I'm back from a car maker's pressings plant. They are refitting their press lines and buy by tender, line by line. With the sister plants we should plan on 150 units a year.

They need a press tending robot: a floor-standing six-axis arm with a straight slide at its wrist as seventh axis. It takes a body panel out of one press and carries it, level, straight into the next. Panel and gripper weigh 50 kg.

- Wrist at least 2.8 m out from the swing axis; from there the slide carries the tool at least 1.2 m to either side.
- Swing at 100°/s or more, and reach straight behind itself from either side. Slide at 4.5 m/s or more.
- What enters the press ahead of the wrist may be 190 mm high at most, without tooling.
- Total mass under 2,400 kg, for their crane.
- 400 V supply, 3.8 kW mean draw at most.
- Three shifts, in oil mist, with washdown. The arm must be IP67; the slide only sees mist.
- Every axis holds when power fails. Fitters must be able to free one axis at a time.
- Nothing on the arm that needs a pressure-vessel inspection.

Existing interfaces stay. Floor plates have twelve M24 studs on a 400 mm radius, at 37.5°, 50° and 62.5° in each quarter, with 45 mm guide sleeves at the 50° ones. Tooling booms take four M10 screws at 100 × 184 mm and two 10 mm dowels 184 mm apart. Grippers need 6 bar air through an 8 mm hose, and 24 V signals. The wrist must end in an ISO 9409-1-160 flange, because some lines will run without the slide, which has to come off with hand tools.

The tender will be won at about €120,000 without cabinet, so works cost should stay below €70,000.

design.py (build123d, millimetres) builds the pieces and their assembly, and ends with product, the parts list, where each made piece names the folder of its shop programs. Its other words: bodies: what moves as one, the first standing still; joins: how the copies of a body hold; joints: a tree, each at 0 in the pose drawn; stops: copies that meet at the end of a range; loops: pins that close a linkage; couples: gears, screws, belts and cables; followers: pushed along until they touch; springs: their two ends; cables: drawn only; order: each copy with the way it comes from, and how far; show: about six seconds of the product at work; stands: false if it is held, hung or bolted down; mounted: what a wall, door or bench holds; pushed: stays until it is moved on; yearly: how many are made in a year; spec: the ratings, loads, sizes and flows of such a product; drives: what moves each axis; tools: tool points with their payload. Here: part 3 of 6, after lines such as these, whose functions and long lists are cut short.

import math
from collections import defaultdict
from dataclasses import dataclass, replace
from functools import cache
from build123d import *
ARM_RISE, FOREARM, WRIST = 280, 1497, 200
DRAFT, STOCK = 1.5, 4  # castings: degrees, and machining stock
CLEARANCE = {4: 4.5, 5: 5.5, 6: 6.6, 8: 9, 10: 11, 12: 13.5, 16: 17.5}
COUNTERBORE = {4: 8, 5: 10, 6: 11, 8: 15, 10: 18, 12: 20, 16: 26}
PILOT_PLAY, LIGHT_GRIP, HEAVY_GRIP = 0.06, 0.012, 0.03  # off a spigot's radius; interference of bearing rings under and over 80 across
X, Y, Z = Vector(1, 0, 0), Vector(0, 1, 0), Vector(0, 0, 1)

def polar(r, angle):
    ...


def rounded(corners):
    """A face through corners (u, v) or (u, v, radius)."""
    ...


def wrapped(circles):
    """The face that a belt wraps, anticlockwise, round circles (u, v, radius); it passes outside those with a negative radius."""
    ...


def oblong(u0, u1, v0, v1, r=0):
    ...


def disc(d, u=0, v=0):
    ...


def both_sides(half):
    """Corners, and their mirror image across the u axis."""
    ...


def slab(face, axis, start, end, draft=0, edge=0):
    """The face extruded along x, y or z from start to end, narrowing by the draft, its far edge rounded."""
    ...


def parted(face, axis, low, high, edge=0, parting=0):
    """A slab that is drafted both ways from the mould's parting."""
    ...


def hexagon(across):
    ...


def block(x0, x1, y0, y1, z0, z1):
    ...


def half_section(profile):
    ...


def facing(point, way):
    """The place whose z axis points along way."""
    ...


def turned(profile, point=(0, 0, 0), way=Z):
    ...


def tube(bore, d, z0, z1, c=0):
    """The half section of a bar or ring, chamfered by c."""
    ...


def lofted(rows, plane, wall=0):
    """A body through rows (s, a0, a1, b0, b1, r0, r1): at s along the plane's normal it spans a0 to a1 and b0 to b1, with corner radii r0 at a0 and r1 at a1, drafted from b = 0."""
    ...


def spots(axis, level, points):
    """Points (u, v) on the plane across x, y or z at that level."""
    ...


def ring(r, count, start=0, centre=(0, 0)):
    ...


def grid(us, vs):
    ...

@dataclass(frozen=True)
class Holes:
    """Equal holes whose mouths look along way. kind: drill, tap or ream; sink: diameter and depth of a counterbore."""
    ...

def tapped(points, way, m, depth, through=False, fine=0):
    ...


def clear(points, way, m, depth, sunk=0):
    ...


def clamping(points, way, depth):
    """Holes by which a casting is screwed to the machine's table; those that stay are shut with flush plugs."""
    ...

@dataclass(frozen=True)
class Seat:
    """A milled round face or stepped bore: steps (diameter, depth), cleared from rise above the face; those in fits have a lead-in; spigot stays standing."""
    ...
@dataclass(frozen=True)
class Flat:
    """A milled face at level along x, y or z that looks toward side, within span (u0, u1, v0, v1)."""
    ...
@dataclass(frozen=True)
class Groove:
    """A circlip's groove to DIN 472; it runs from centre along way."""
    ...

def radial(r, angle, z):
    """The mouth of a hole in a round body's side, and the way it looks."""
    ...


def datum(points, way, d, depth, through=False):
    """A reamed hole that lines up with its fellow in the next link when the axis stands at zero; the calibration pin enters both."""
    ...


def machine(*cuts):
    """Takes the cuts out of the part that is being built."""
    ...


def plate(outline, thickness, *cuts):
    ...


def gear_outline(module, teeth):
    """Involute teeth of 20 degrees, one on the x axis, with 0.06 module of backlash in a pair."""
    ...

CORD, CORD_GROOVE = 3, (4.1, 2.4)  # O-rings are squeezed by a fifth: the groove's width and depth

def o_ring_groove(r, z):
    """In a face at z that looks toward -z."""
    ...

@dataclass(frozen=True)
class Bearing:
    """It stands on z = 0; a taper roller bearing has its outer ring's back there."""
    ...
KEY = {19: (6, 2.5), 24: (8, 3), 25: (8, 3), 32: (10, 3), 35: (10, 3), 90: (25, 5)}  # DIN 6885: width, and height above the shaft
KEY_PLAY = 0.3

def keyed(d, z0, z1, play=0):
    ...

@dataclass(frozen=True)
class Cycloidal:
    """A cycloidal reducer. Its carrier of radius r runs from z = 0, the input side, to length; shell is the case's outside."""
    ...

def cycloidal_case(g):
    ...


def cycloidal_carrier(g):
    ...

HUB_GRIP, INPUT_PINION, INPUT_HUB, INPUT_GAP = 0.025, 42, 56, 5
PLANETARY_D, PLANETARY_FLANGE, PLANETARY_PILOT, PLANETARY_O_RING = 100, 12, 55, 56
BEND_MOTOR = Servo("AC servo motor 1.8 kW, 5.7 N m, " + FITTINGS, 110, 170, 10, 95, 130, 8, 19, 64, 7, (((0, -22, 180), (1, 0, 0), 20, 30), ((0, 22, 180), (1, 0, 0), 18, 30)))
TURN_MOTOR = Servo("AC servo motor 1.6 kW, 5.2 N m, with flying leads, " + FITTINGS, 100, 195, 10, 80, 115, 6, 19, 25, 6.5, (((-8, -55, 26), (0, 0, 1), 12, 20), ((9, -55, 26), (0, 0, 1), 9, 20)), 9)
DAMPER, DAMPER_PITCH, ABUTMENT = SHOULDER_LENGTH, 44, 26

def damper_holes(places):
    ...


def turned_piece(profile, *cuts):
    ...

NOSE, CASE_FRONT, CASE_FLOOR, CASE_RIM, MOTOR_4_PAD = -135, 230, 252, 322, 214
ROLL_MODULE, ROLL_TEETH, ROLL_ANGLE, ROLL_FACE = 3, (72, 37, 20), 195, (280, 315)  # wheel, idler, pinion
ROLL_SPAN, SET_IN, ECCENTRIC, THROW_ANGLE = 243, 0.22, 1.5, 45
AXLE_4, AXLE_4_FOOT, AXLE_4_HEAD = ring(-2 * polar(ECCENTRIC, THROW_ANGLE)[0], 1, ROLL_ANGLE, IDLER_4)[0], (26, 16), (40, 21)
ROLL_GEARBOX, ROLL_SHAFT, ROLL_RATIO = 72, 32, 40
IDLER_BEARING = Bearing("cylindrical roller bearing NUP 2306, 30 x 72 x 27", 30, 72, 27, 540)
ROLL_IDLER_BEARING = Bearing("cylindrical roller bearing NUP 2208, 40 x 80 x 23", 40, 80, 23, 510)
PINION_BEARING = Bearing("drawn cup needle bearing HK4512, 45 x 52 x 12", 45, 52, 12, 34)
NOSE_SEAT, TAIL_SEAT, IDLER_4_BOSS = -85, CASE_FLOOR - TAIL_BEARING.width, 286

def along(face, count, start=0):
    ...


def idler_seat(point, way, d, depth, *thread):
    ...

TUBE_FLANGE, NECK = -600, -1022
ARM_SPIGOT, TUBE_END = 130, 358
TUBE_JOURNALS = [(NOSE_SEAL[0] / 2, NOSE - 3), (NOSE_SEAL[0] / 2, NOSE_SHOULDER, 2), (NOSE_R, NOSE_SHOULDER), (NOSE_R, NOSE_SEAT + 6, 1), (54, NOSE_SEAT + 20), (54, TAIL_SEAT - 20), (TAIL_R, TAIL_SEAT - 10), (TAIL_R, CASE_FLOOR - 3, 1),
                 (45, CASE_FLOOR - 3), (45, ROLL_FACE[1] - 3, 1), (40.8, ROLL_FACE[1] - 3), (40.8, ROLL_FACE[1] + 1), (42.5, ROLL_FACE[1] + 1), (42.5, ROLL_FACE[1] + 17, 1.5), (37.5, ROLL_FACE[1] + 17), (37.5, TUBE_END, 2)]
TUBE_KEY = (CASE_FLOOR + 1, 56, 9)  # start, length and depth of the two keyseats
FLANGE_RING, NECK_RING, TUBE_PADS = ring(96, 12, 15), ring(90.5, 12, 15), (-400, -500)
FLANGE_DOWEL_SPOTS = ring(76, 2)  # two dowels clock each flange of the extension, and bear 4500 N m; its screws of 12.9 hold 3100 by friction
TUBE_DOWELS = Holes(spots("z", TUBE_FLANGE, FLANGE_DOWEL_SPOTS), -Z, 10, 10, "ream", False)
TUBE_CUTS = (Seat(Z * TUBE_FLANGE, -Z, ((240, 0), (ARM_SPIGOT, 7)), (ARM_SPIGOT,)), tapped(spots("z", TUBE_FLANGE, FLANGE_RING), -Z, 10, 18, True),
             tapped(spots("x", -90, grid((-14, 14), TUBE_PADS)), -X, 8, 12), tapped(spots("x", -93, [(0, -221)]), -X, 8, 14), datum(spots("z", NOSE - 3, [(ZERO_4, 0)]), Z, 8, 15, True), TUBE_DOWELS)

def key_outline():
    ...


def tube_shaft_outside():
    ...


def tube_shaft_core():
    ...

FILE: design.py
def make_tube_shaft():
    with BuildPart() as shaft:
        add(tube_shaft_outside())
        add(tube_shaft_core(), mode=Mode.SUBTRACT)
        revolve(half_section([(130, NOSE - 3), *TUBE_JOURNALS, (0, TUBE_END), (0, TUBE_END + 10), (130, TUBE_END + 10)]), axis=Axis.Z, mode=Mode.SUBTRACT)
        add([slab(key_outline(), "x", side * (45 - TUBE_KEY[2]), side * 60) for side in (-1, 1)], mode=Mode.SUBTRACT)
        machine(*TUBE_CUTS)
    return shaft.part


def make_tube_key():
    with BuildPart() as key:  # DIN 6885 A
        add(slab(key_outline(), "x", 45 - TUBE_KEY[2], 45 + KEY[90][1]))
    return key.part


EXTENSION_FLANGE, EXTENSION_BORE, HEAD_ROOM = 14, 120, 6
NECK_DOWELS = Holes(spots("z", NECK, FLANGE_DOWEL_SPOTS), -Z, 10, 10, "ream", False)
EXTENSION_HOLES = (clear(spots("z", TUBE_FLANGE - EXTENSION_FLANGE, FLANGE_RING), -Z, 10, EXTENSION_FLANGE), clear(spots("z", NECK + EXTENSION_FLANGE, NECK_RING), Z, 8, EXTENSION_FLANGE),
                   tapped(spots("x", -92, [(0, -796)]), -X, 8, 12), Holes(TUBE_DOWELS.points, Z, 10, 10.5, "ream", False), NECK_DOWELS)
EXTENSION_ENDS = ((TUBE_FLANGE, 1, 86), (NECK, -1, 82.5))  # the face, the way it looks, and the radius down to which its back is turned


def extension_end(z, way):
    """The faced flange and its spigot."""
    return [(130, z), (ARM_SPIGOT / 2 - PILOT_PLAY, z), (ARM_SPIGOT / 2 - PILOT_PLAY, z + 6 * way, 1), (0, z + 6 * way)]


@cache
def extension_outside():
    rear, front = TUBE_FLANGE - EXTENSION_FLANGE - 2, NECK + EXTENSION_FLANGE + 2
    with BuildPart() as part:
        revolve(half_section([(0, NECK - 6 - STOCK), (70, NECK - 6 - STOCK), (72, NECK - STOCK), (101, NECK - STOCK), (101, front), (82, front + 3), (79, front + 8), (79, rear - 10), (85, rear - 3.5), (112, rear),
                              (112, TUBE_FLANGE + STOCK), (72, TUBE_FLANGE + STOCK), (70, TUBE_FLANGE + 6 + STOCK), (0, TUBE_FLANGE + 6 + STOCK)]), axis=Axis.Z)
        add(parted(oblong(-92, -60, front + 14, rear - 14, 4), "y", -13, 13, 3))
    return part.part


def extension_core():
    return turned([(0, NECK - 60), (54, NECK - 60), (54, NECK + 30), (EXTENSION_BORE / 2 + 4, NECK + 50), (EXTENSION_BORE / 2 + 4, TUBE_FLANGE - 50), (54, TUBE_FLANGE - 30), (54, TUBE_FLANGE + 60), (0, TUBE_FLANGE + 60)])


def make_extension():
    with BuildPart() as part:
        add(extension_outside())
        add(extension_core(), mode=Mode.SUBTRACT)
        for z, way, back in EXTENSION_ENDS:
            revolve(half_section(tube(2 * back, 260, z - EXTENSION_FLANGE * way, z - (EXTENSION_FLANGE + HEAD_ROOM) * way)), axis=Axis.Z, mode=Mode.SUBTRACT)
            revolve(half_section([*extension_end(z, way), (0, z + 20 * way), (130, z + 20 * way)]), axis=Axis.Z, mode=Mode.SUBTRACT)
        machine(*EXTENSION_HOLES)
    return part.part


@dataclass(frozen=True)
class Gear:
    """A spur gear with teeth from z = 0 to width; inside: the half section's corners that lie within the rim; its bore is ground grip under size; journal: a ground hub; groove: for a circlip in the bore."""
    module: float
    teeth: int
    width: float
    inside: tuple
    bore: float
    keys: int = 1
    grip: float = 0
    journal: float = 0
    groove: Groove = None

    @property
    def blank(self):
        tip = self.module * (self.teeth / 2 + 1)
        return [(tip, 0), (tip, self.width), *((r - self.grip / 2 * (r == self.bore / 2), *rest) for r, *rest in self.inside)]


def spur_gear(g):
    with BuildPart() as gear:
        revolve(half_section(g.blank), axis=Axis.Z)
        extrude(Plane.XY.offset(-1) * (disc(g.module * (g.teeth + 6)) - gear_outline(g.module, g.teeth)), amount=g.width + 2, mode=Mode.SUBTRACT)
        for k in range(g.keys):
            add(Rot(0, 0, 180 * k) * keyed(g.bore, -60, 60, KEY_PLAY), mode=Mode.SUBTRACT)
        if g.groove:
            machine(g.groove)
    return gear.part


def idler_gear(module, teeth, width, b, low, inside, groove):
    """Its bearing is held between a shoulder at low and a circlip."""
    return Gear(module, teeth, width, inside, b.d, 0, b.grip, groove=Groove(Z * (low + b.width), Z, groove, 2.65))


ROLL_WIDTH, IDLER_4_LOW = ROLL_FACE[1] - ROLL_FACE[0], IDLER_4_BOSS - ROLL_FACE[0]
PINION_END, PINION_HUB = CASE_RIM + PINION_BEARING.width + 0.5 - ROLL_FACE[0], PINION_BEARING.bore - 0.03
WHEEL_4 = Gear(ROLL_MODULE, ROLL_TEETH[0], ROLL_WIDTH, ((45, ROLL_WIDTH, 1), (45, CASE_FLOOR - ROLL_FACE[0], 1), (58, CASE_FLOOR - ROLL_FACE[0], 1), (58, 0)), 90, 2, HUB_GRIP)
IDLER_WHEEL_4 = idler_gear(ROLL_MODULE, ROLL_TEETH[1], ROLL_WIDTH, ROLL_IDLER_BEARING, IDLER_4_LOW, ((ROLL_IDLER_BEARING.d / 2, ROLL_WIDTH, 0.5), (ROLL_IDLER_BEARING.d / 2, IDLER_4_LOW), (36, IDLER_4_LOW), (36, 0)), 83.5)
PINION_4 = Gear(ROLL_MODULE, ROLL_TEETH[2], ROLL_WIDTH, ((PINION_HUB / 2, ROLL_WIDTH), (PINION_HUB / 2, PINION_END, 0.5), (ROLL_SHAFT / 2, PINION_END, 0.5), (ROLL_SHAFT / 2, 0, 0.5)), ROLL_SHAFT, grip=HUB_GRIP, journal=PINION_HUB)
IDLER_SEAT = IDLER_BEARING.bore - 0.01
IDLER_AXLE = [(0, -33), (10, -33, 1.5), (10, -12), (8.8, -12), (8.8, -9), (IDLER_SEAT / 2, -9, 1), (IDLER_SEAT / 2, IDLER_BEARING.width), (21, IDLER_BEARING.width), (21, IDLER_BEARING.width + 5, 0.5), (0, IDLER_BEARING.width + 5)]
IDLER_AXLE_THREAD = {"male": True, "d": 20, "pitch": 1.5, "from": (0, 0, -33), "to": (0, 0, -12)}
IDLER_WRENCH = Holes(spots("z", IDLER_BEARING.width + 5, grid((-9, 9), (0,))), Z, 6, 6, through=False)
BUSH_BORE, BUSH_COLLAR, BUSH_LOW, BUSH_TOP = 30, 62, 0.5, ROLL_IDLER_BEARING.width + 4  # bush and throw end short of the boss, so that the bearing's ring is clamped
THROW_D, AXLE_4_TOP, AXLE_4_SUNK = BUSH_BORE - 0.02, BUSH_TOP + AXLE_4_HEAD[1], 12
BUSH_WRENCH = Holes(spots("z", BUSH_TOP, grid((0,), (-26, 26))), Z, 4, BUSH_TOP - ROLL_IDLER_BEARING.width)
ECCENTRIC_WRENCH = Holes(spots("z", AXLE_4_TOP, grid((-15, 15), (0,))), Z, 5, 8, through=False)


def eccentric_profile(middle):
    """Its foot stands in the housing, and its head in the cover; a screw down its bore clamps it, and bush and bearing with it."""
    bore, foot, head = CLEARANCE[12] / 2, AXLE_4_FOOT[0] / 2 - 0.01, AXLE_4_HEAD[0] / 2 - 0.015
    return [(bore, -AXLE_4_FOOT[1]), (foot, -AXLE_4_FOOT[1], 1), (foot, BUSH_LOW), (middle / 2, BUSH_LOW), (middle / 2, BUSH_TOP), (head, BUSH_TOP), (head, AXLE_4_TOP, 1),
            (COUNTERBORE[12] / 2, AXLE_4_TOP), (COUNTERBORE[12] / 2, AXLE_4_TOP - AXLE_4_SUNK), (bore, AXLE_4_TOP - AXLE_4_SUNK)]


def make_wheel_4():
    return spur_gear(WHEEL_4)


def make_idler_4():
    return spur_gear(IDLER_WHEEL_4)


def make_pinion_4():
    return spur_gear(PINION_4)


def make_eccentric_axle():
    with BuildPart() as axle:
        revolve(half_section(eccentric_profile(AXLE_4_FOOT[0])), axis=Axis.Z)
        extrude(Plane.XY.offset(BUSH_LOW) * (disc(THROW_D, ECCENTRIC) - disc(CLEARANCE[12])), amount=BUSH_TOP - BUSH_LOW)
        machine(ECCENTRIC_WRENCH)
    return axle.part


def bush_profile(bore):
    seat, under = ROLL_IDLER_BEARING.bore / 2 - 0.005, ROLL_IDLER_BEARING.width
    return [(bore / 2, BUSH_LOW), (seat, BUSH_LOW, 0.5), (seat, under), (BUSH_COLLAR / 2, under), (BUSH_COLLAR / 2, BUSH_TOP, 0.5), (bore / 2, BUSH_TOP)]


def make_eccentric_bush():
    return turned_piece(bush_profile(0), Seat(Vector(-ECCENTRIC, 0, BUSH_TOP), Z, ((BUSH_BORE, BUSH_TOP),), (BUSH_BORE,)), BUSH_WRENCH)


def make_idler_axle():
    return turned_piece(IDLER_AXLE, IDLER_WRENCH)


# ---------------------------------------------------------------- wrist (origin where axes 4, 5 and 6 meet)
WRIST_NECK, WRIST_WALL, FORK_GAP, TILT_HALF = FOREARM + NECK, 200, 94, 88
GEAR_FLOOR, FAR_RIM, NEAR_FLOOR, NEAR_RIM, MOTOR_5_SEAT = 132, 160, -114, -128, 106
BEND_MODULE, BEND_TEETH, BEND_FACE, IDLER_5_BOSS = 2, (74, 92, 24), (152, 170), 145  # wheel, idler, pinion
IDLER_5 = BEND_MODULE * (BEND_TEETH[0] + BEND_TEETH[1]) / 2
MOTOR_5 = IDLER_5 + BEND_MODULE * (BEND_TEETH[1] + BEND_TEETH[2]) / 2
BEND_GEAR_Y, BEND_OUTPUT_Y, BEND_BODY, BEND_RING = 140, 78, 172, ring(95, 12, 15)
BEND_FLANGE = (-2, BEND_GEAR_Y - GEAR_FLOOR)
BEND_GEAR = Cycloidal("cycloidal reducer 81:1, 1050 N m, with main bearings and seals", 74, BEND_GEAR_Y - BEND_OUTPUT_Y, 24,
                      ((80, BEND_FLANGE[0]), (102, BEND_FLANGE[0], 1), (102, BEND_FLANGE[1]), (BEND_BODY / 2 - PILOT_PLAY, BEND_FLANGE[1]), (BEND_BODY / 2 - PILOT_PLAY, 56, 1)), 81, 10.5)
BEND_SPOTS, BEND_DOWEL, BEND_PILOT, ZERO_5 = BEND_GEAR.posts((-16, 0, 16)), [polar(60, 60)], 2 * BEND_GEAR.r, 68
BEND_CASE_O_RING, BEND_CASE_GROOVE, BEND_O_RING = (BEND_BODY - CORD_GROOVE[1]) / 2, 14, 69.5  # on the case's spigot: middle radius and level; in the carrier's face, round its screws
TRUNNION_BEARING = Bearing("ball bearing 61914-2RS/C3, 70 x 100 x 16", 70, 100, 16, 340)
TRUNNION_RING = ring(26, 4, 45)
# along the forearm; below, above; far side, near side; corner radii
WRIST_ROWS = [(WRIST_WALL, -110, 110, -128, 118, 26, 26), (270, -115, 115, -128, 120, 30, 30), (335, -113, 113, -126, 120, 44, 44), (380, -102, 102, -112, 108, 68, 68), (420, -92, 92, -96, 95, 83, 83), (445, -90, 90, -92, 92, 84, 84)]


def far_outline(less=0):
    return wrapped([(0, 0, 122 - less), (175, 0, 118 - less), (300, 0, 66 - less), (175, 0, 118 - less)])


def near_outline(less=0):
    return wrapped([(-12, 0, 98 - less), (328, -50, 38 - less), (328, 50, 38 - less)])


FAR_SPOTS, NEAR_SPOTS = along(far_outline(9), 12, 0.3), along(near_outline(9), 8, 0.3)
WRIST_DAMPER_Z, WRIST_DAMPER_HOLES = (-68, 68), damper_holes(grid((-15, 15), (0,)))  # the turning disc meets one just past each end of axis 5
WRIST_DAMPER = tapped(spots("x", WRIST_WALL, [(p.X, z) for z in WRIST_DAMPER_Z for p in WRIST_DAMPER_HOLES.points]), -X, 6, 13)
WRIST_CLAMPS = [clamping(spots("y", level, grid((118, 176), (-58, 58))), side * Y, abs(level) - FORK_GAP) for side, level in ((1, GEAR_FLOOR + STOCK), (-1, NEAR_FLOOR))]
GREASE_PLUGS = tapped(WRIST_CLAMPS[0].points, Y, 10, 11, fine=1)  # they shut these holes in the gear room's floor
WRIST_WAY, HOSE_D, GLAND, GLAND_TURN = (365, -116), 28, (40, 14, 36, 20), 90  # the hose to the linear unit starts here, in an elbow gland: its thread, that thread's length, its bend and its mouth
GLAND_THREAD = tapped(spots("z", WRIST_WAY[1], [(WRIST_WAY[0], 0)]), -Z, GLAND[0], 30, True, 1.5)
NECK_HOLE = tapped(spots("z", 100, [(458, 0)]), Z, 8, 10)
LEAD_PLUGS, LEAD_PLUG, LEAD_FOOT = (150, 13), (22, 80), 3  # the in-line plugs of axis 6's motor: their place in the cable room, diameter and length
LEAD_PLUG_SCREWS = tapped(spots("y", NEAR_FLOOR, grid(LEAD_PLUGS[:1], (-31, 31))), -Y, 5, 10)
MOTOR_5_SCREWS, NEAR_SCREWS = tapped(spots("y", MOTOR_5_SEAT, BEND_MOTOR.corners((MOTOR_5, 0))), -Y, 8, 17), tapped(spots("y", NEAR_RIM, NEAR_SPOTS), -Y, 6, 14)

BEND_CASE_SCREWS = tapped(spots("y", GEAR_FLOOR, BEND_RING), Y, 8, 18)
WRIST_JIG = (BEND_CASE_SCREWS, MOTOR_5_SCREWS, WRIST_DAMPER, GREASE_PLUGS, GLAND_THREAD, NECK_HOLE, LEAD_PLUG_SCREWS, datum(spots("y", NEAR_FLOOR, [(ZERO_5, 0)]), -Y, 8, -NEAR_FLOOR - FORK_GAP, True))
MOTOR_5_FACE = Seat(Vector(MOTOR_5, MOTOR_5_SEAT, 0), -Y, ((150, 0),))
WRIST_CUTS = (
    Flat("y", FAR_RIM, 1, (-140, 385, -140, 140)), Flat("y", NEAR_RIM, -1, (-130, 385, -120, 120)),
    Seat(Y * GEAR_FLOOR, Y, ((206, 0), (BEND_BODY, GEAR_FLOOR - FORK_GAP + 2)), (BEND_BODY,)),
    *idler_seat(Vector(IDLER_5, IDLER_5_BOSS, 0), Y, IDLER_BEARING.bore, 10, 20, 26, False, 1.5),
    Seat(Vector(MOTOR_5, GEAR_FLOOR + STOCK, 0), Y, ((BEND_MOTOR.pilot, GEAR_FLOOR - MOTOR_5_SEAT + 10),), rise=2),
    Seat(Y * NEAR_FLOOR, -Y, ((TRUNNION_BEARING.seat, TRUNNION_BEARING.width + 0.5),), (TRUNNION_BEARING.seat,), rise=2),
    Seat(X * WRIST_NECK, X, ((220, 0), (ARM_SPIGOT, 7)), (ARM_SPIGOT,)),
    tapped(spots("x", WRIST_NECK, [(v, u) for u, v in NECK_RING]), X, 8, 18), Holes(spots("x", WRIST_NECK, FLANGE_DOWEL_SPOTS), X, 10, 10.5, "ream", False),
    tapped(spots("y", FAR_RIM, FAR_SPOTS), Y, 6, 14), NEAR_SCREWS, *WRIST_CLAMPS)


@cache
def wrist_housing_outside():
    with BuildPart() as wrist:
        add(lofted(WRIST_ROWS, Plane((0, 0, 0), x_dir=Z, z_dir=X)))
        add(turned([(0, 400), (84, 400), (97, 432), (100, 445), (100, WRIST_NECK + STOCK), (0, WRIST_NECK + STOCK)], way=X))
        add(slab(far_outline(-2), "y", FORK_GAP, FAR_RIM + STOCK, DRAFT))
        add(slab(near_outline(-1), "y", -FORK_GAP, NEAR_RIM - STOCK, DRAFT))
        add(slab(disc(64, WRIST_WAY[0]), "z", -80, WRIST_WAY[1], 5))
    return wrist.part


@cache
def wrist_housing_core():
    with BuildPart() as core:
        add(lofted(WRIST_ROWS, Plane((0, 0, 0), x_dir=Z, z_dir=X), 17) & block(WRIST_WALL + 20, 425, -200, MOTOR_5_SEAT - STOCK, -200, 200))
        add(turned([(0, 380), (60, 380), (60, WRIST_NECK + 50), (0, WRIST_NECK + 50)], way=X))
        add(slab(far_outline(18), "y", FAR_RIM + 30, GEAR_FLOOR + STOCK, edge=4))
        add(slab(disc(48, IDLER_5), "y", GEAR_FLOOR, IDLER_5_BOSS + STOCK), mode=Mode.SUBTRACT)
        add(slab(near_outline(18), "y", NEAR_RIM - 30, NEAR_FLOOR, edge=4))
        add(slab(oblong(MOTOR_5 - 61, MOTOR_5 + 61, -61, 61, 14), "y", NEAR_RIM - 10, 0))
        add(slab(disc(BEND_BODY - 2 * STOCK), "y", FORK_GAP - 10, FAR_RIM))
        add(slab(disc(90), "y", 10 - FORK_GAP, NEAR_RIM))
        add(slab(disc(BEND_MOTOR.pilot - 2 * STOCK, MOTOR_5), "y", 60, FAR_RIM))
        add(slab(disc(GLAND[0] - 10, WRIST_WAY[0]), "z", -140, -50))
    return core.part


def make_wrist_housing():
    with BuildPart() as wrist:
        add(wrist_housing_outside())
        add(wrist_housing_core(), mode=Mode.SUBTRACT)
        machine(MOTOR_5_FACE, *WRIST_CUTS, *WRIST_JIG)
    return wrist.part


def make_wrist_damper():
    return plate(oblong(-30, 30, -38, 38, 6), DAMPER, WRIST_DAMPER_HOLES)


def make_hose_gland():
    m, within, bend, mouth = GLAND
    section = disc(m) - disc(HOSE_D + 0.2)
    with BuildPart() as gland:
        extrude(section, amount=-within)
        revolve(section, axis=Axis((bend, 0, 0), Y), revolution_arc=90)
        add(turned(tube(HOSE_D + 0.2, m, 0, mouth), (bend, 0, bend), X))
        extrude(hexagon(m + 6) - disc(m - 6), amount=6)
    return gland.part


LEAD_PLUG_HOLES = clear(spots("z", LEAD_FOOT, [(0, p.Z) for p in LEAD_PLUG_SCREWS.points]), Z, 5, LEAD_FOOT)


def make_lead_plugs():
    """Two keyed in-line pairs, power and signals, in one clip."""
    d, length = LEAD_PLUG
    with BuildPart() as plugs:
        extrude(oblong(-15, 15, -38, 38, 3), amount=LEAD_FOOT)
        add([turned(tube(0, d, -length / 2, length / 2, 3), (0, y, LEAD_FOOT + d / 2 - 1), X) for y in (-LEAD_PLUGS[1], LEAD_PLUGS[1])])
        machine(LEAD_PLUG_HOLES)
    return plugs.part


FAR_COVER, NEAR_COVER, COVER_SKIN, COVER_GRIP = 26, 24, 6, 10
FAR_COVER_HOLES = clear(spots("y", FAR_COVER, FAR_SPOTS), Y, 6, FAR_COVER, FAR_COVER - COVER_GRIP)
NEAR_COVER_HOLES = clear(spots("y", -NEAR_COVER, NEAR_SPOTS), -Y, 6, NEAR_COVER, NEAR_COVER - COVER_GRIP)
FAR_COVER_PLUGS = tapped(spots("y", FAR_COVER, [(255, 45), (-64, -58)]), Y, 10, 12, True, 1)  # to fill and to drain
FAR_COVER_SEAM = Seat(Y * FAR_COVER, Y, ((150, 0.8),), rise=1)
FAR_COVER_CUTS = (Flat("y", 0, -1, (-140, 385, -140, 140)), FAR_COVER_HOLES)
NEAR_COVER_CUTS = (Flat("y", 0, 1, (-130, 385, -120, 120)), NEAR_COVER_HOLES)


@cache
def wrist_cover_shapes(side):
    """A cover's outside and its core."""
    outline, high = (far_outline, FAR_COVER) if side > 0 else (near_outline, NEAR_COVER)
    core = slab(outline(16), "y", -side * 24, side * (high - COVER_SKIN), 3, 3)
    bosses = [slab(disc(26, p.X, p.Z), "y", high, high - FAR_COVER_PLUGS.depth, 5) for p in FAR_COVER_PLUGS.points]
    return slab(outline(), "y", -side * STOCK, side * high, 3, 12), core - bosses if side > 0 else core


def make_far_cover():
    with BuildPart() as cover:
        add(wrist_cover_shapes(1)[0])
        add(wrist_cover_shapes(1)[1], mode=Mode.SUBTRACT)
        machine(*FAR_COVER_CUTS, FAR_COVER_SEAM, FAR_COVER_PLUGS)
    return cover.part


def make_near_cover():
    with BuildPart() as cover:
        add(wrist_cover_shapes(-1)[0])
        add(wrist_cover_shapes(-1)[1], mode=Mode.SUBTRACT)
        machine(*NEAR_COVER_CUTS)
    return cover.part


BEND_WIDTH, IDLER_5_LOW = BEND_FACE[1] - BEND_FACE[0], IDLER_5_BOSS - BEND_FACE[0]
WHEEL_5 = Gear(BEND_MODULE, BEND_TEETH[0], BEND_WIDTH, ((12, BEND_WIDTH, 0.5), (12, 0, 0.5)), 24, grip=HUB_GRIP)
IDLER_SHOULDER, IDLER_HUB, IDLER_5_TOP = 32, 45, IDLER_5_LOW + IDLER_BEARING.width + 5
IDLER_WHEEL_5 = idler_gear(BEND_MODULE, BEND_TEETH[1], BEND_WIDTH, IDLER_BEARING, IDLER_5_LOW,
                           ((IDLER_HUB, BEND_WIDTH), (IDLER_HUB, IDLER_5_TOP, 1), (IDLER_BEARING.d / 2, IDLER_5_TOP, 0.5), (IDLER_BEARING.d / 2, IDLER_5_LOW), (IDLER_SHOULDER, IDLER_5_LOW),
                            (IDLER_SHOULDER, IDLER_5_LOW - 3), (IDLER_HUB, IDLER_5_LOW - 3, 1), (IDLER_HUB, 0)), 75)
PINION_5 = Gear(BEND_MODULE, BEND_TEETH[2], BEND_WIDTH, ((9.5, BEND_WIDTH, 0.5), (9.5, 0, 0.5)), BEND_MOTOR.shaft, grip=HUB_GRIP)


def make_wheel_5():
    return spur_gear(WHEEL_5)


def make_idler_5():
    return spur_gear(IDLER_WHEEL_5)


def make_pinion_5():
    return spur_gear(PINION_5)


BEND_CASE_BOLTS = clear(spots("z", BEND_FLANGE[0], BEND_RING), -Z, 8, BEND_FLANGE[1] - BEND_FLANGE[0])
BEND_OUTPUT_BOLTS = clear(spots("z", 0, BEND_SPOTS), -Z, 10, BEND_GEAR.length)


def make_bend_case():
    with BuildPart() as case:
        add(cycloidal_case(BEND_GEAR))
        machine(BEND_CASE_BOLTS)
        revolve(half_section(tube(BEND_BODY - 2 * CORD_GROOVE[1], BEND_BODY, BEND_CASE_GROOVE - CORD_GROOVE[0] / 2, BEND_CASE_GROOVE + CORD_GROOVE[0] / 2)), axis=Axis.Z, mode=Mode.SUBTRACT)
    return case.part


def make_bend_carrier():
    with BuildPart() as carrier:
        add(cycloidal_carrier(BEND_GEAR))
        revolve(o_ring_groove(BEND_O_RING, BEND_GEAR.length - CORD_GROOVE[1]), axis=Axis.Z, mode=Mode.SUBTRACT)
        machine(BEND_OUTPUT_BOLTS, Holes(spots("z", BEND_GEAR.length, BEND_DOWEL), Z, 10, 10.5, "ream", False))
    return carrier.part


def make_bend_input():
    end, face = BEND_GEAR_Y - BEND_FACE[1], BEND_GEAR_Y - BEND_FACE[0]
    low, high, tip = 0.32 * BEND_GEAR.length + 0.1, 0.68 * BEND_GEAR.length - 0.1, BEND_GEAR.length - 4
    with BuildPart() as shaft:
        revolve(half_section([(0, end), (12, end, 0.5), (12, face), (15, face), (15, -10), (9, -10), (9, 0), (11.97, 0), (11.97, low), (14.5, low), (14.5, high), (11.97, high), (11.97, tip), (0, tip)]), axis=Axis.Z)
        add(keyed(24, end + 1, face - 1))
    return shaft.part


TRUNNION_TOP, TRUNNION_R = -NEAR_FLOOR + 6, (TRUNNION_BEARING.bore + LIGHT_GRIP) / 2  # the thin ring takes only a light grip
TRUNNION = [(16, TILT_HALF - 3, 2), (35 - PILOT_PLAY, TILT_HALF - 3, 1), (35 - PILOT_PLAY, TILT_HALF + 2), (TRUNNION_R, TILT_HALF + 3), (TRUNNION_R, -NEAR_FLOOR), (39, -NEAR_FLOOR), (39, TRUNNION_TOP, 0.5), (16, TRUNNION_TOP, 3)]
TRUNNION_HOLES = clear(spots("z", TRUNNION_TOP, TRUNNION_RING), Z, 6, TRUNNION_TOP - TILT_HALF + 3)


def make_trunnion():
    return turned_piece(TRUNNION, TRUNNION_HOLES)


TILT_FACE, TILT_TOP, TURN_GEAR_Z, TURN_MOTOR_Z, TURN_RING = -150, 150, -116, -76, ring(80.5, 12, 15)
TURN_GEAR = Cycloidal("cycloidal reducer 121:1, 600 N m, with main bearings, seals and motor flange", 56, 56, 20,
                      ((57, -28), (68 - PILOT_PLAY, -28), (68 - PILOT_PLAY, TURN_GEAR_Z - TILT_FACE), (91, TURN_GEAR_Z - TILT_FACE), (91, TURN_GEAR_Z - TILT_FACE + 16, 1)), 121, 7)
TILT_ROWS = [(-118, -88, 88, -88, 88, 81, 81), (-60, -85, 85, -86, 86, 66, 66), (20, -80, 80, -84, 84, 48, 48), (90, -76, 76, -82, 82, 36, 36), (TILT_TOP, -72, 72, -80, 80, 30, 30)]
TILT_CLAMPS = clamping(spots("z", TILT_TOP, grid((-40, 40), (-40, 40))), Z, 14)
TILT_DOWEL = Holes(spots("y", BEND_OUTPUT_Y, BEND_DOWEL), Y, 10, 10, "ream", False)
TILT_DATUM = datum(spots("y", -82.5, [(0, ZERO_5)]), -Y, 8, 12)
# A doweled plate on the housing's back reaches down beside the turning disc, and holds the datum of axis 6; it is turned aside to pass the damper
SYNC_PAD, SYNC_ANGLE, SYNC_PLATE, SYNC_TOP, ZERO_6 = 102, 30, (30, 6), -120, -9.5
SYNC_FACE, SYNC_WAY = Rot(0, 0, SYNC_ANGLE) * facing((SYNC_PAD, 0, 0), X), Vector(*polar(1, SYNC_ANGLE))
SYNC_SCREW_SPOTS, SYNC_DOWEL_SPOTS = [(0, -130)], grid((-8, 8), (-142,))
SYNC_PAD_SCREW = tapped(tuple((SYNC_FACE * Pos(*spot)).position for spot in SYNC_SCREW_SPOTS), SYNC_WAY, 6, 12)
SYNC_PAD_DOWELS = Holes(tuple((SYNC_FACE * Pos(*spot)).position for spot in SYNC_DOWEL_SPOTS), SYNC_WAY, 4, 6, "ream", False)
TILT_CUTS = (
    TILT_CLAMPS, SYNC_PAD_SCREW, SYNC_PAD_DOWELS,
    Seat(Z * TILT_FACE, -Z, ((220, 0), (136, TURN_MOTOR_Z - TILT_FACE + 11)), (136,)),
    Seat(Y * (BEND_OUTPUT_Y + 3), Y, ((BEND_BODY + 10, 0), (BEND_PILOT, 3)), (BEND_PILOT,), rise=16),
    Seat(-Y * TILT_HALF, -Y, ((110, 0), (70, 3), (32, 40)), (70,)),
    tapped(spots("z", TILT_FACE, TURN_RING), -Z, 8, 18), tapped(spots("y", BEND_OUTPUT_Y, BEND_SPOTS), Y, 10, 15), TILT_DOWEL, tapped(spots("y", 3 - TILT_HALF, TRUNNION_RING), -Y, 6, 14))


def before_the_pad(stock=0):
    return SYNC_FACE * block(-35, 35, TILT_FACE - 20, SYNC_TOP + 20, stock, 30)


@cache
def tilt_housing_outside():
    with BuildPart() as housing:
        add(lofted(TILT_ROWS, Plane.XY))
        revolve(half_section([(0, TILT_FACE - STOCK), (92, TILT_FACE - STOCK), (92, -104), (80, -84), (0, -84)]), axis=Axis.Z)
        add(slab(disc(BEND_PILOT + 10), "y", 20, BEND_OUTPUT_Y + 3 + STOCK, DRAFT))
        add(slab(disc(100), "y", -30, -TILT_HALF - STOCK, DRAFT))
        add(parted(oblong(60, 100, TILT_FACE - STOCK, SYNC_TOP + 2, 3), "y", -15, 66) - before_the_pad(STOCK))
    return housing.part


@cache
def tilt_housing_core():
    with BuildPart() as core:
        add(slab(oblong(-55, 55, -55, 55, 16), "z", TURN_MOTOR_Z + 8, TILT_TOP - 14))
        add(slab(oblong(-20, 20, -66, 0, 6), "z", TURN_MOTOR_Z, 20))  # for the motor's glands and leads
        add(slab(disc(128), "z", TILT_FACE - 40, TURN_MOTOR_Z + 10))
        add(slab(rounded([(-44, -62, 40), (44, -62, 40), (44, 8, 6), (-44, 8, 6)]), "x", -130, 130))
        add(slab(oblong(-40, 40, 24, 112, 8), "x", -130, 130))
    return core.part


def make_tilt_housing():
    with BuildPart() as housing:
        add(tilt_housing_outside())
        add(tilt_housing_core(), mode=Mode.SUBTRACT)
        add(before_the_pad(), mode=Mode.SUBTRACT)
        machine(*TILT_CUTS, TILT_DATUM)
    return housing.part


SYNC_PLATE_HOLES = (Holes(spots("z", SYNC_PLATE[1], SYNC_DOWEL_SPOTS), Z, 4, SYNC_PLATE[1], "ream"), datum(spots("z", SYNC_PLATE[1], [(0, -WRIST - ZERO_6)]), Z, 6, SYNC_PLATE[1], True))


def make_sync_plate():
    width, thick = SYNC_PLATE
    return plate(oblong(-width / 2, width / 2, 1.5 - WRIST, SYNC_TOP, 4), thick, clear(spots("z", thick, SYNC_SCREW_SPOTS), Z, 6, thick), *SYNC_PLATE_HOLES)


TURN_CASE_BOLTS = clear(spots("z", TURN_GEAR_Z - TILT_FACE + 16, TURN_RING), Z, 8, 16, 8.5)
TURN_MOTOR_THREADS = tapped(spots("z", TURN_GEAR_Z - TURN_MOTOR_Z, TURN_MOTOR.corners()), -Z, 6, 12, True)
TURN_OUTPUT_THREADS = tapped(spots("z", TURN_GEAR.length, TURN_GEAR.posts((-42, -16, 16, 42), 0.75)), Z, 8, 14, True)
TURN_DOWEL = Holes(spots("z", TURN_GEAR.length, [polar(45, 60)]), Z, 8, 9, "ream", False)
TURN_PLUGS = [tapped(*radial(91, angle, 41), 10, 10, fine=1) for angle in (0, 180)]  # to fill and to drain


def make_turn_case():
    with BuildPart() as case:
        add(cycloidal_case(TURN_GEAR))
        revolve(half_section(tube(TURN_MOTOR.pilot, 136 - 2 * PILOT_PLAY, TURN_GEAR_Z - TURN_MOTOR_Z, -28)), axis=Axis.Z)
        machine(TURN_CASE_BOLTS, TURN_MOTOR_THREADS, *TURN_PLUGS, *(Holes(plug.points, plug.way, 5, 35) for plug in TURN_PLUGS))
    return case.part


def make_turn_carrier():
    with BuildPart() as carrier:
        add(cycloidal_carrier(TURN_GEAR))
        machine(TURN_OUTPUT_THREADS, TURN_DOWEL)
    return carrier.part


# ISO 9409-1-160-11-M12; the disc's z points out of the flange
TOOL_CIRCLE, TOOL_RECESS, DISC_FLOOR, DISC_BACK = 80, 100, 16, WRIST + TURN_GEAR_Z - TURN_GEAR.length
TURNING_DISC = [(0, -DISC_BACK), (TURN_GEAR.r, -DISC_BACK), (TURN_GEAR.r, -DISC_BACK - 4, 0.5), (87, -DISC_BACK - 4, 1), (87, -19), (100, -19, 1), (100, 0, 1), (TOOL_RECESS / 2, 0, 1), (TOOL_RECESS / 2, -DISC_FLOOR), (0, -DISC_FLOOR)]
TOOL_SPOTS = ring(TOOL_CIRCLE, 12, 180)
DISC_BOLTS = clear(spots("z", -DISC_FLOOR, [(p.X, p.Y) for p in TURN_OUTPUT_THREADS.points]), Z, 8, DISC_BACK - DISC_FLOOR)
DISC_HOLES = (DISC_BOLTS, tapped(spots("z", 0, TOOL_SPOTS[1:]), Z, 12, 17), Holes(spots("z", 0, TOOL_SPOTS[:1]), Z, 12, 14, "ream", False),
              Holes(spots("z", -DISC_FLOOR, [(p.X, p.Y) for p in TURN_DOWEL.points]), Z, 8, DISC_BACK - DISC_FLOOR, "ream"), Holes(*radial(100, 180, ZERO_6), 6, 8, through=False), datum(*radial(100, -SYNC_ANGLE, ZERO_6), 6, 8))


def make_turning_disc():
    return turned_piece(TURNING_DISC, *DISC_HOLES)


# ---------------------------------------------------------------- linear unit (origin on the flange's face, the beam along y)
@dataclass(frozen=True)
class Guide:
    """A profile rail, which stands on z = 0, and its blocks. rail: width and height; sink: counterbore; block: width and length; pitch: of the block's four threads."""
    name: str
    height: float
    rail: tuple
    screw: int
    sink: tuple
    block: tuple
    pitch: tuple
    thread: float
    rail_kg_per_m: float
    block_kg: float

    @property
    def seat(self):
        return self.rail[1] - self.sink[1]

    @property
    def spots(self):
        return grid(*((-p / 2, p / 2) for p in self.pitch))

    @property
    def threads(self):
        return tapped(spots("z", self.height, self.spots), Z, self.screw, self.thread)

    def section(self, play=0):
        half, top = self.rail[0] / 2 + play, self.rail[1]
        return Plane.XZ * rounded([(u, v) for v, u in both_sides([(0, half), (top - 10, half), (top - 8, half - 2), (top - 6, half - 2), (top - 4, half), (top + 10 * play, half)])])


UPPER_GUIDE = Guide("profile rail and carriage 20, long, 28.1 kN", 30, (20, 16.5), 5, (9.5, 8.5), (44, 98), (32, 50), 7.5, 2.3, 0.46)
LOWER_GUIDE = Guide("profile rail and carriage 15, standard, 11.4 kN", 28, (15, 15), 4, (7.5, 5.3), (34, 61.4), (26, 26), 6, 1.45, 0.18)
BOX_HALF, BOX_IN, BOX_END, BOX_ROOF, BOX_SOLE = 88, 74, 185, 18, -129
FOOT_Y, FOOT_HALF, FOOT_OUT, FOOT_SOLE, RAIL_X, LOW_RAIL_X, CARRIAGE_BLOCK_Y = 126, 39, 137, 10, 110, 57, 50
DRIVE_Z, IDLER_Y, IDLER_Z, SPOOL_D, PULLEY_D = -72, 77, -101, 80, 74.5
BEAM_HALF, BEAM_END, BEAM_TOP, BEAM_SOLE, BELT_BED, RAIL_PITCH = 122, 905, BOX_SOLE - UPPER_GUIDE.height, -215, -155, 60
BELT, DRIVE_BELT_X, DRIVE_BELT_Z, RETURN_BELT = 3, (39, 71), -147, 50
END_PULLEY_Y, END_PULLEY_Z, END_PULLEY_D = 968, -173, 68
SHAFT_BEARING = Bearing("ball bearing 6005-2RS, 25 x 47 x 12", 25, 47, 12, 80)
PULLEY_BEARING = Bearing("ball bearing 6302-2RS/C3, 15 x 42 x 13", 15, 42, 13, 82)
BELL_END, BELL_SPOTS, BELL_GEAR_CIRCLE, BEAM_GEARBOX, BEAM_SHAFT, BEAM_RATIO = 205, grid((-50, 50), (-35, 35)), 37, 90, 24, 7
CLAMP_X, CLAMP_HALF, CLAMP_BLOCK, ANCHOR_Z = 31.5, 38, 25, -112
NICHE_Y, NICHE = BOX_END - CLAMP_BLOCK, (-42, 42, -150, -44)  # the return belt's anchors lie flush in the housing's ends
CLAMP_Y = NICHE_Y + CLAMP_BLOCK / 2
BELL_D, BELL_SUNK, WALL_Y = 136, 3, 130
FEET = grid((-RAIL_X, RAIL_X), (-FOOT_Y, FOOT_Y))
BOX_RIM, BOX_EDGE, BODY_END, BELLY, END_HALF = -1, 10, 144, (93, 94), 56  # the belly, half across and half along, carries the shaft's bearings
# Two yokes straddle the body. Each leg has a round shoulder, an arched window, and a foot that turns in over its rail block
YOKE_EDGE, LEG_OUT = 8, FOOT_OUT + 2
YOKE = [(-170, LEG_OUT, 10), (-20, LEG_OUT, 44), (BOX_RIM, 86, 40)]  # z and x
LEG_WINDOW = [(44, -150, 4), (80, -150, 4), (80, BOX_SOLE + FOOT_SOLE + 2, 9), (110, BOX_SOLE + FOOT_SOLE + 2, 4), (110, -54, 26), (44, -54, 4)]
ROOF, ROOF_PLAY, ROOF_Y, ROOF_LOBE = (76, 158), 0.4, 146, (24, 56, 64)  # the adapter plate is let into the casting's top; the last: half of a lobe's tip, foot and gap
ROOF_SPOTS, ROOF_DOWEL_SPOTS = grid((-63, -21, 21, 63), (-ROOF_Y, ROOF_Y)), grid((0,), (-ROOF_Y, ROOF_Y))
ROOF_SCREWS = tapped(spots("z", -BOX_ROOF, ROOF_SPOTS), Z, 12, 25)
ROOF_DOWELS = Holes(spots("z", -BOX_ROOF, ROOF_DOWEL_SPOTS), Z, 8, 12, "ream", False)
FOOT_SCREWS = clear(spots("z", 0, [(x + u, y + v) for x, y in FEET for u, v in UPPER_GUIDE.spots]), Z, UPPER_GUIDE.screw, -BOX_SOLE, -BOX_SOLE - FOOT_SOLE)
FLANGE_BOLTS = clear(spots("z", -BOX_ROOF, [p for p in TOOL_SPOTS if abs(p[0]) < 50]), -Z, 12, BOX_ROOF)
ANCHOR_SCREWS = [tapped(spots("y", side * NICHE_Y, grid((-12, 12), (ANCHOR_Z,))), side * Y, 8, 20) for side in (-1, 1)]
CAP_SCREWS = tapped(spots("x", -BOX_HALF, ring(38, 4, 45, (0, DRIVE_Z))), -X, 5, BOX_HALF - BOX_IN, True)
BELL_SCREWS = tapped(spots("x", BOX_HALF, [(u, DRIVE_Z + v) for u, v in BELL_SPOTS]), X, 6, BOX_HALF - BOX_IN, True)
SYNC_SCREWS, BAR_SCREWS = (tapped(spots("x", side * FOOT_OUT, grid((FOOT_Y,), (z, -112))), X * side, 6, 12) for side, z in ((-1, -92), (1, -64)))
BRACKET_X, BRACKET_PAD = END_HALF + 1, (-BOX_END, -160, -48, -8, 4)
BRACKET_SCREWS = tapped(spots("x", BRACKET_X, grid((-175,), (-17, -35))), X, 6, 12)
STRIKER_X = 80.5
STRIKER_SPOTS, STRIKER_DOWEL_SPOTS = grid((-STRIKER_X, STRIKER_X), (-33, -21, 21, 33)), grid((-STRIKER_X, STRIKER_X), (-8, 8))
STRIKER_SCREWS, STRIKER_DOWELS = tapped(spots("z", BOX_SOLE, STRIKER_SPOTS), -Z, 6, 15), Holes(spots("z", BOX_SOLE, STRIKER_DOWEL_SPOTS), -Z, 8, 11, "ream", False)
DRIVE_HOUSING_CUTS = (
    Flat("z", BOX_SOLE, -1, (-160, 160, -210, 210)), Flat("z", -BOX_ROOF, 1, tuple(side * (half + ROOF_PLAY) for half in ROOF for side in (-1, 1)), BOX_ROOF + STOCK),
    *(Flat("z", -BOX_ROOF, 1, (*sorted((side * 60, side * 110)), -ROOF_LOBE[2], ROOF_LOBE[2]), BOX_ROOF + STOCK) for side in (-1, 1)),
    *(cut for side in (-1, 1) for cut in (
        Flat("x", side * FOOT_OUT, side, (-180, 180, -150, 15)), Flat("y", side * NICHE_Y, side, NICHE, CLAMP_BLOCK + STOCK),
        Holes(spots("x", side * (BOX_HALF + STOCK), grid((-IDLER_Y, IDLER_Y), (IDLER_Z,))), X * side, 15, 24, "ream", sink=(19, STOCK) * (side < 0)))),
    Seat(Vector(-BOX_HALF, 0, DRIVE_Z), -X, ((110, 0), (SHAFT_BEARING.seat, SHAFT_BEARING.width), (42, BOX_HALF - BOX_IN + 6)), (SHAFT_BEARING.seat,)),
    Seat(Vector(BOX_HALF + BELL_SUNK, 0, DRIVE_Z), X, ((BELL_D + 6, 0), (BELL_D, BELL_SUNK), (SHAFT_BEARING.seat, BELL_SUNK + SHAFT_BEARING.width), (42, BELL_SUNK + BOX_HALF - BOX_IN + 6)), (BELL_D, SHAFT_BEARING.seat)),
    FOOT_SCREWS, ROOF_SCREWS, ROOF_DOWELS, *ANCHOR_SCREWS, CAP_SCREWS, BELL_SCREWS, SYNC_SCREWS, BAR_SCREWS, BRACKET_SCREWS, STRIKER_SCREWS, STRIKER_DOWELS)


def drive_room():
    """Its side walls are milled, since pulleys and spools run close to them."""
    return oblong(-BOX_IN, BOX_IN, -WALL_Y, WALL_Y, 12)


@cache
def yoke():
    windows = [rounded([(side * x, z, r) for x, z, r in LEG_WINDOW]) for side in (-1, 1)]
    outline = (rounded([(x, z, r) for z, x, r in both_sides(YOKE)]) - windows).face()
    with BuildPart() as part:
        add([slab(outline, "y", 0, side * FOOT_HALF, edge=YOKE_EDGE) for side in (-1, 1)])
        split(bisect_by=Plane.XY.offset(BOX_SOLE - STOCK))
    return part.part


@cache
def drive_housing_outside():
    with BuildPart() as housing:
        for x, y, r in ((BOX_HALF, BODY_END, 22), (*BELLY, 14), (END_HALF, BOX_END + 2, 14)):
            add(slab(oblong(-x, x, -y, y, r), "z", BOX_SOLE - STOCK, BOX_RIM, 1, BOX_EDGE))
        add([Pos(0, y) * yoke() for y in (-FOOT_Y, FOOT_Y)])
        add(slab(oblong(*BRACKET_PAD), "x", BRACKET_X - 20, BRACKET_X))
    return housing.part


@cache
def drive_housing_core():
    with BuildPart() as core:
        add(slab(oblong(STOCK - BOX_IN, BOX_IN - STOCK, STOCK - WALL_Y, WALL_Y - STOCK, 12), "z", BOX_SOLE - 40, 40))
        for side in (-1, 1):
            add(slab(oblong(NICHE[0] + STOCK, NICHE[1] - STOCK, BOX_SOLE - 40, NICHE[3] - STOCK, 8), "y", side * (NICHE_Y + STOCK), side * (BOX_END + 30)))
    return core.part


def make_drive_housing():
    with BuildPart() as housing:
        add(drive_housing_outside())
        add(drive_housing_core(), mode=Mode.SUBTRACT)
        add(slab(drive_room(), "z", BOX_SOLE, 0), mode=Mode.SUBTRACT)
        machine(*DRIVE_HOUSING_CUTS)
    return housing.part


ROOF_HOLES = clear(spots("z", 0, ROOF_SPOTS), Z, 12, BOX_ROOF)  # with axis 6 turned square, these screws let the whole unit off the robot
ROOF_TOP_CUTS = (Seat(Z * 0, Z, ((70, BOX_ROOF + 0.5),), (70,), rise=0.5), Holes(spots("z", 0, TOOL_SPOTS[:1]), Z, 12, 12.5, "ream", False))
ROOF_DOWEL_HOLES = Holes(spots("z", -BOX_ROOF, ROOF_DOWEL_SPOTS), -Z, 8, 9, "ream", False)


def roof_outline():
    """Under the turning disc a lobe lies on each side wall; one stops short of the bell's flange."""
    (x, y), (tip, foot, _) = ROOF, ROOF_LOBE
    return rounded(both_sides([(BOX_HALF - 1, tip, 40), (x, foot, 20), (x, y, 10), (-x, y, 10), (-x, foot, 20), (-BOX_HALF - 3, tip, 40)]))


def make_adapter_plate():
    with BuildPart() as adapter:
        extrude(roof_outline(), amount=-BOX_ROOF)
        machine(*ROOF_TOP_CUTS, ROOF_DOWEL_HOLES, ROOF_HOLES, FLANGE_BOLTS)
    return adapter.part


PILOT_RING = [(28, -10), (35.04, -10, 1), (35.04, 0), (TOOL_RECESS / 2 - 0.03, 0), (TOOL_RECESS / 2 - 0.03, 6, 1), (28, 6)]
BEARING_X = BOX_HALF - SHAFT_BEARING.width
PULLEY_OUT, COLLAR_D, PULLEY_HUB = DRIVE_BELT_X[1] + 1.5, 30, (50, 18)  # the pulleys stand between a collar and a spacer, and those between the bearings
COUPLING_X, COUPLING_D, COUPLING_LENGTH, COUPLING_HUB, COUPLING_SCREW = 93, 82, 92, 35, (27, 12)  # the last: its M10 clamp screws, off the axis and off each end
BEAM_GEARBOX_REACH = BELL_END - COUPLING_X - COUPLING_LENGTH + COUPLING_HUB
SHAFT_KEY = (8, 7, 28, 4)  # DIN 6885 A: width, height, length, and its seat's depth
SHAFT_KEYS = [(-sum(DRIVE_BELT_X) / 2, SHAFT_BEARING.bore), (sum(DRIVE_BELT_X) / 2, SHAFT_BEARING.bore), (COUPLING_X + COUPLING_HUB / 2, BEAM_SHAFT)]  # place and diameter: both pulleys, and the coupling
DRIVE_SHAFT = [(0, -BOX_HALF), (SHAFT_BEARING.journal / 2, -BOX_HALF, 1), (SHAFT_BEARING.journal / 2, PULLEY_OUT), (COLLAR_D / 2, PULLEY_OUT), (COLLAR_D / 2, BEARING_X), (SHAFT_BEARING.journal / 2, BEARING_X),
               (SHAFT_BEARING.journal / 2, 91.5), (BEAM_SHAFT / 2, 92), (BEAM_SHAFT / 2, COUPLING_X + COUPLING_HUB, 1), (0, COUPLING_X + COUPLING_HUB)]
SHAFT_SPACER = tube(SHAFT_BEARING.bore + 0.2, COLLAR_D, 0, BEARING_X - PULLEY_OUT)
SHAFT_CAP = [(0, 3), (20, 3), (20, 0), (50, 0, 0.5), (50, 6, 1), (25, 6), (24, 11), (0, 11)]
SHAFT_CAP_HOLES = clear(spots("z", 6, ring(38, 4, 45)), Z, 5, 6)
BELL_LENGTH = BELL_END - BOX_HALF
BELL = [(45, 0, 0.5), (BELL_D / 2 - 0.03, 0, 0.5), (BELL_D / 2 - 0.03, 10, 1), (53, 10), (53, BELL_LENGTH, 1), (PLANETARY_PILOT / 2, BELL_LENGTH, 0.5), (PLANETARY_PILOT / 2, BELL_LENGTH - 10), (45, BELL_LENGTH - 10)]
BELL_HOLES = (clear(spots("z", 10, BELL_SPOTS), Z, 6, 10), clear(spots("z", BELL_LENGTH, ring(BELL_GEAR_CIRCLE, 4, 45)), Z, 8, 10))
COUPLING_SCREWS = grid(COUPLING_SCREW[:1], (COUPLING_SCREW[1], COUPLING_LENGTH - COUPLING_SCREW[1]))
BELL_ACCESS = Holes(spots("y", 48, [(u, COUPLING_X - BOX_HALF + v) for u, v in COUPLING_SCREWS]), Y, 11, 18)  # for the key of the coupling's clamp screws
SPOOL_HALF, PULLEY_SEAT, AXLE_R = DRIVE_BELT_X[1] + 1, (PULLEY_BEARING.d - HEAVY_GRIP) / 2, PULLEY_BEARING.bore / 2 - 0.008  # the outer rings turn with the light alloy, and stay tight when it is warm
SIDE_WASHER = (15.1, 21, 1.9)  # the axles stand still and slide through the inner rings; a washer each side places them
SPOOL_FLOOR = SPOOL_HALF - PULLEY_BEARING.width
SPOOL = [(PULLEY_SEAT, -SPOOL_HALF, 0.5), (SPOOL_D / 2, -SPOOL_HALF, 0.5), (SPOOL_D / 2, -DRIVE_BELT_X[0]), (24, -DRIVE_BELT_X[0]), (24, DRIVE_BELT_X[0]), (SPOOL_D / 2, DRIVE_BELT_X[0]), (SPOOL_D / 2, SPOOL_HALF, 0.5), (PULLEY_SEAT, SPOOL_HALF, 0.5),
         (PULLEY_SEAT, SPOOL_FLOOR), (17.5, SPOOL_FLOOR), (17.5, SPOOL_FLOOR - 2), (10, SPOOL_FLOOR - 2), (10, 2 - SPOOL_FLOOR), (17.5, 2 - SPOOL_FLOOR), (17.5, -SPOOL_FLOOR), (PULLEY_SEAT, -SPOOL_FLOOR)]
SPOOL_AXLE = [(0, -BOX_HALF - 3), (9, -BOX_HALF - 3, 0.5), (9, -BOX_HALF), (7.52, -BOX_HALF), (7.52, -BOX_IN - 2), (AXLE_R, -BOX_IN - 1), (AXLE_R, BOX_HALF, 1), (0, BOX_HALF)]


def make_pilot_ring():
    return turned_piece(PILOT_RING)


@cache
def make_shaft_key():
    width, height, length, _ = SHAFT_KEY
    with BuildPart() as key:
        add(slab(oblong(-width / 2, width / 2, -length / 2, length / 2, width / 2), "y", 0, height))
    return key.part


def key_places():
    return [Pos(0, d / 2 - SHAFT_KEY[3], z) for z, d in SHAFT_KEYS]


def make_drive_shaft():
    with BuildPart() as shaft:
        revolve(half_section(DRIVE_SHAFT), axis=Axis.Z)
        add([place * make_shaft_key() for place in key_places()], mode=Mode.SUBTRACT)
    return shaft.part


def make_shaft_spacer():
    return turned_piece(SHAFT_SPACER)


def make_shaft_cap():
    return turned_piece(SHAFT_CAP, SHAFT_CAP_HOLES)


def make_bell():
    return turned_piece(BELL, *BELL_HOLES, BELL_ACCESS)


def make_spool():
    return turned_piece(SPOOL)


def make_spool_axle():
    return turned_piece(SPOOL_AXLE)


def make_drive_pulley():
    with BuildPart() as pulley:
        revolve(half_section(tube(25, PULLEY_D, *DRIVE_BELT_X)), axis=Axis.Z)
        with PolarLocations(PULLEY_D / 2, 24):
            Box(5, 5.4, 200, mode=Mode.SUBTRACT)
        for z in (DRIVE_BELT_X[0] - 1.5, DRIVE_BELT_X[1]):
            revolve(half_section(tube(25, 82, z, z + 1.5)), axis=Axis.Z)
        revolve(half_section(tube(25, PULLEY_HUB[0], DRIVE_BELT_X[0] - PULLEY_HUB[1], DRIVE_BELT_X[0] - 1.5)), axis=Axis.Z)
        add(block(0, 30, -1, 1, 0, DRIVE_BELT_X[0] - 3), mode=Mode.SUBTRACT)
        add(turned(tube(0, 11, 6, 30), (18.5, 0, DRIVE_BELT_X[0] - 10), Y), mode=Mode.SUBTRACT)  # the clamp screw's head, which is reached from above
        add(Rot(0, 0, 90) * keyed(SHAFT_BEARING.bore, 0, BOX_IN, KEY_PLAY), mode=Mode.SUBTRACT)
    return pulley.part

def make_coupling():
    """Both hubs are keyed, and clamped so that the keys have no play."""
    r, far = COUPLING_D / 2, COUPLING_LENGTH - COUPLING_HUB
    waves = [(r - 1 - 6 * (k % 2), COUPLING_HUB + (far - COUPLING_HUB) * k / 10) for k in range(11)]
    inside = [(BEAM_SHAFT / 2, COUPLING_LENGTH, 0.5), (BEAM_SHAFT / 2, far), (r - 8, far), (r - 8, COUPLING_HUB), (BEAM_SHAFT / 2, COUPLING_HUB), (BEAM_SHAFT / 2, 0, 0.5)]
    with BuildPart() as coupling:
        revolve(half_section([(r, 0, 1), (r, COUPLING_HUB), *waves, (r, far), (r, COUPLING_LENGTH, 1), *inside]), axis=Axis.Z)
        add(Rot(0, 0, 90) * keyed(BEAM_SHAFT, 0, COUPLING_LENGTH, KEY_PLAY), mode=Mode.SUBTRACT)
        for u, z in COUPLING_SCREWS:
            add([block(0, r, -1, 1, z - COUPLING_SCREW[1], z + COUPLING_SCREW[1]), slab(disc(COUNTERBORE[10], u, z), "y", 20, r), slab(Pos(u, z) * hexagon(8), "y", 15, 20)], mode=Mode.SUBTRACT)
    return coupling.part


def make_belt_wrap():
    """The part of a drive belt that is lifted from the beam: under a spool, over the pulley and under the other spool; it is one length with the drive belt"""
    def side(lift):
        runs = [(y, DRIVE_BELT_Z + BELT - 50, 50 + lift) for y in (-IDLER_Y - 60, IDLER_Y + 60)]
        return wrapped([(0, DRIVE_Z, PULLEY_D / 2 + lift), (-IDLER_Y, IDLER_Z, lift - SPOOL_D / 2 - BELT), *runs, (IDLER_Y, IDLER_Z, lift - SPOOL_D / 2 - BELT)])
    with BuildPart() as belt:
        add(slab(side(BELT), "x", *DRIVE_BELT_X))
        add(slab(side(0), "x", 0, 100), mode=Mode.SUBTRACT)
        add(block(0, 100, -IDLER_Y - 10, IDLER_Y + 10, DRIVE_BELT_Z + BELT, 0), mode=Mode.INTERSECT)
    return belt.part


# Each end of a drive belt is clamped on a shoe, which a screw draws toward the end fork; y starts at the beam's end
DRIVE_BELT_MID, DRIVE_BELT_HALF = sum(DRIVE_BELT_X) / 2, (DRIVE_BELT_X[1] - DRIVE_BELT_X[0]) / 2
SHOE_Y, SHOE_LEG, SHOE_SOLE, SHOE_HEIGHT, PULL_Z = (-82, -5), -17, DRIVE_BELT_Z - BELT_BED, 20, -145
BELT_PITCH, TOOTH_GROOVE, BELT_TIP = 10, (7, 2.5), -22
SHOE_GROOVES = [BELT_TIP - BELT_PITCH * (k + 0.5) for k in range(6)]
SHOE_SPOTS = grid((0,), [BELT_TIP - BELT_PITCH * k for k in (1, 3, 5)])
SHOE_THREADS = tapped(spots("z", SHOE_SOLE, SHOE_SPOTS), Z, 5, SHOE_SOLE, True)
PULL_THREAD = tapped(spots("y", SHOE_Y[1], [(0, PULL_Z - BELT_BED)]), Y, 8, SHOE_Y[1] - SHOE_LEG, True)


def make_belt_shoe():
    with BuildPart() as shoe:
        add(block(-DRIVE_BELT_HALF, DRIVE_BELT_HALF, *SHOE_Y, 0, SHOE_SOLE))
        add(block(-DRIVE_BELT_HALF, DRIVE_BELT_HALF, SHOE_LEG, SHOE_Y[1], 0, SHOE_HEIGHT))
        with Locations(*((0, y, SHOE_SOLE) for y in SHOE_GROOVES)):
            Box(3 * DRIVE_BELT_HALF, TOOTH_GROOVE[0], 2 * TOOTH_GROOVE[1], mode=Mode.SUBTRACT)
        machine(SHOE_THREADS, PULL_THREAD)
    return shoe.part


def make_drive_belt():
    with BuildPart() as belt:
        add(block(*DRIVE_BELT_X, -BEAM_END - BELT_TIP, BEAM_END + BELT_TIP, DRIVE_BELT_Z, DRIVE_BELT_Z + BELT))
        machine(clear(spots("z", DRIVE_BELT_Z + BELT, [(DRIVE_BELT_MID, s * (BEAM_END + y)) for s in (-1, 1) for _, y in SHOE_SPOTS]), Z, 5, BELT))
    return belt.part


def make_return_belt():
    with BuildPart() as belt:
        for lift, mode in ((BELT, Mode.ADD), (0, Mode.SUBTRACT)):
            add(slab(wrapped([(-END_PULLEY_Y, END_PULLEY_Z, END_PULLEY_D / 2 + lift), (END_PULLEY_Y, END_PULLEY_Z, END_PULLEY_D / 2 + lift)]), "x", -RETURN_BELT / 2, RETURN_BELT / 2), mode=mode)
    return belt.part


# Just past the working stroke each slide meets hydraulic buffers of its own, so that the belts carry none of the blow: the carriage's clamp post one, and the housing's striker two
# on the beam. The three take 1200 J; carriage, payload, beam and rotor bring 960 at full speed, which is 16 kN on each
BUFFER, BUFFER_PITCH, BUFFER_NOSE, BUFFER_STROKE, FREE_RUN, POST_HALF, STRIKER_NOSE = (25, 100), 1.5, 33, 25, 2, 82, 10  # the first: the threaded body's diameter and length
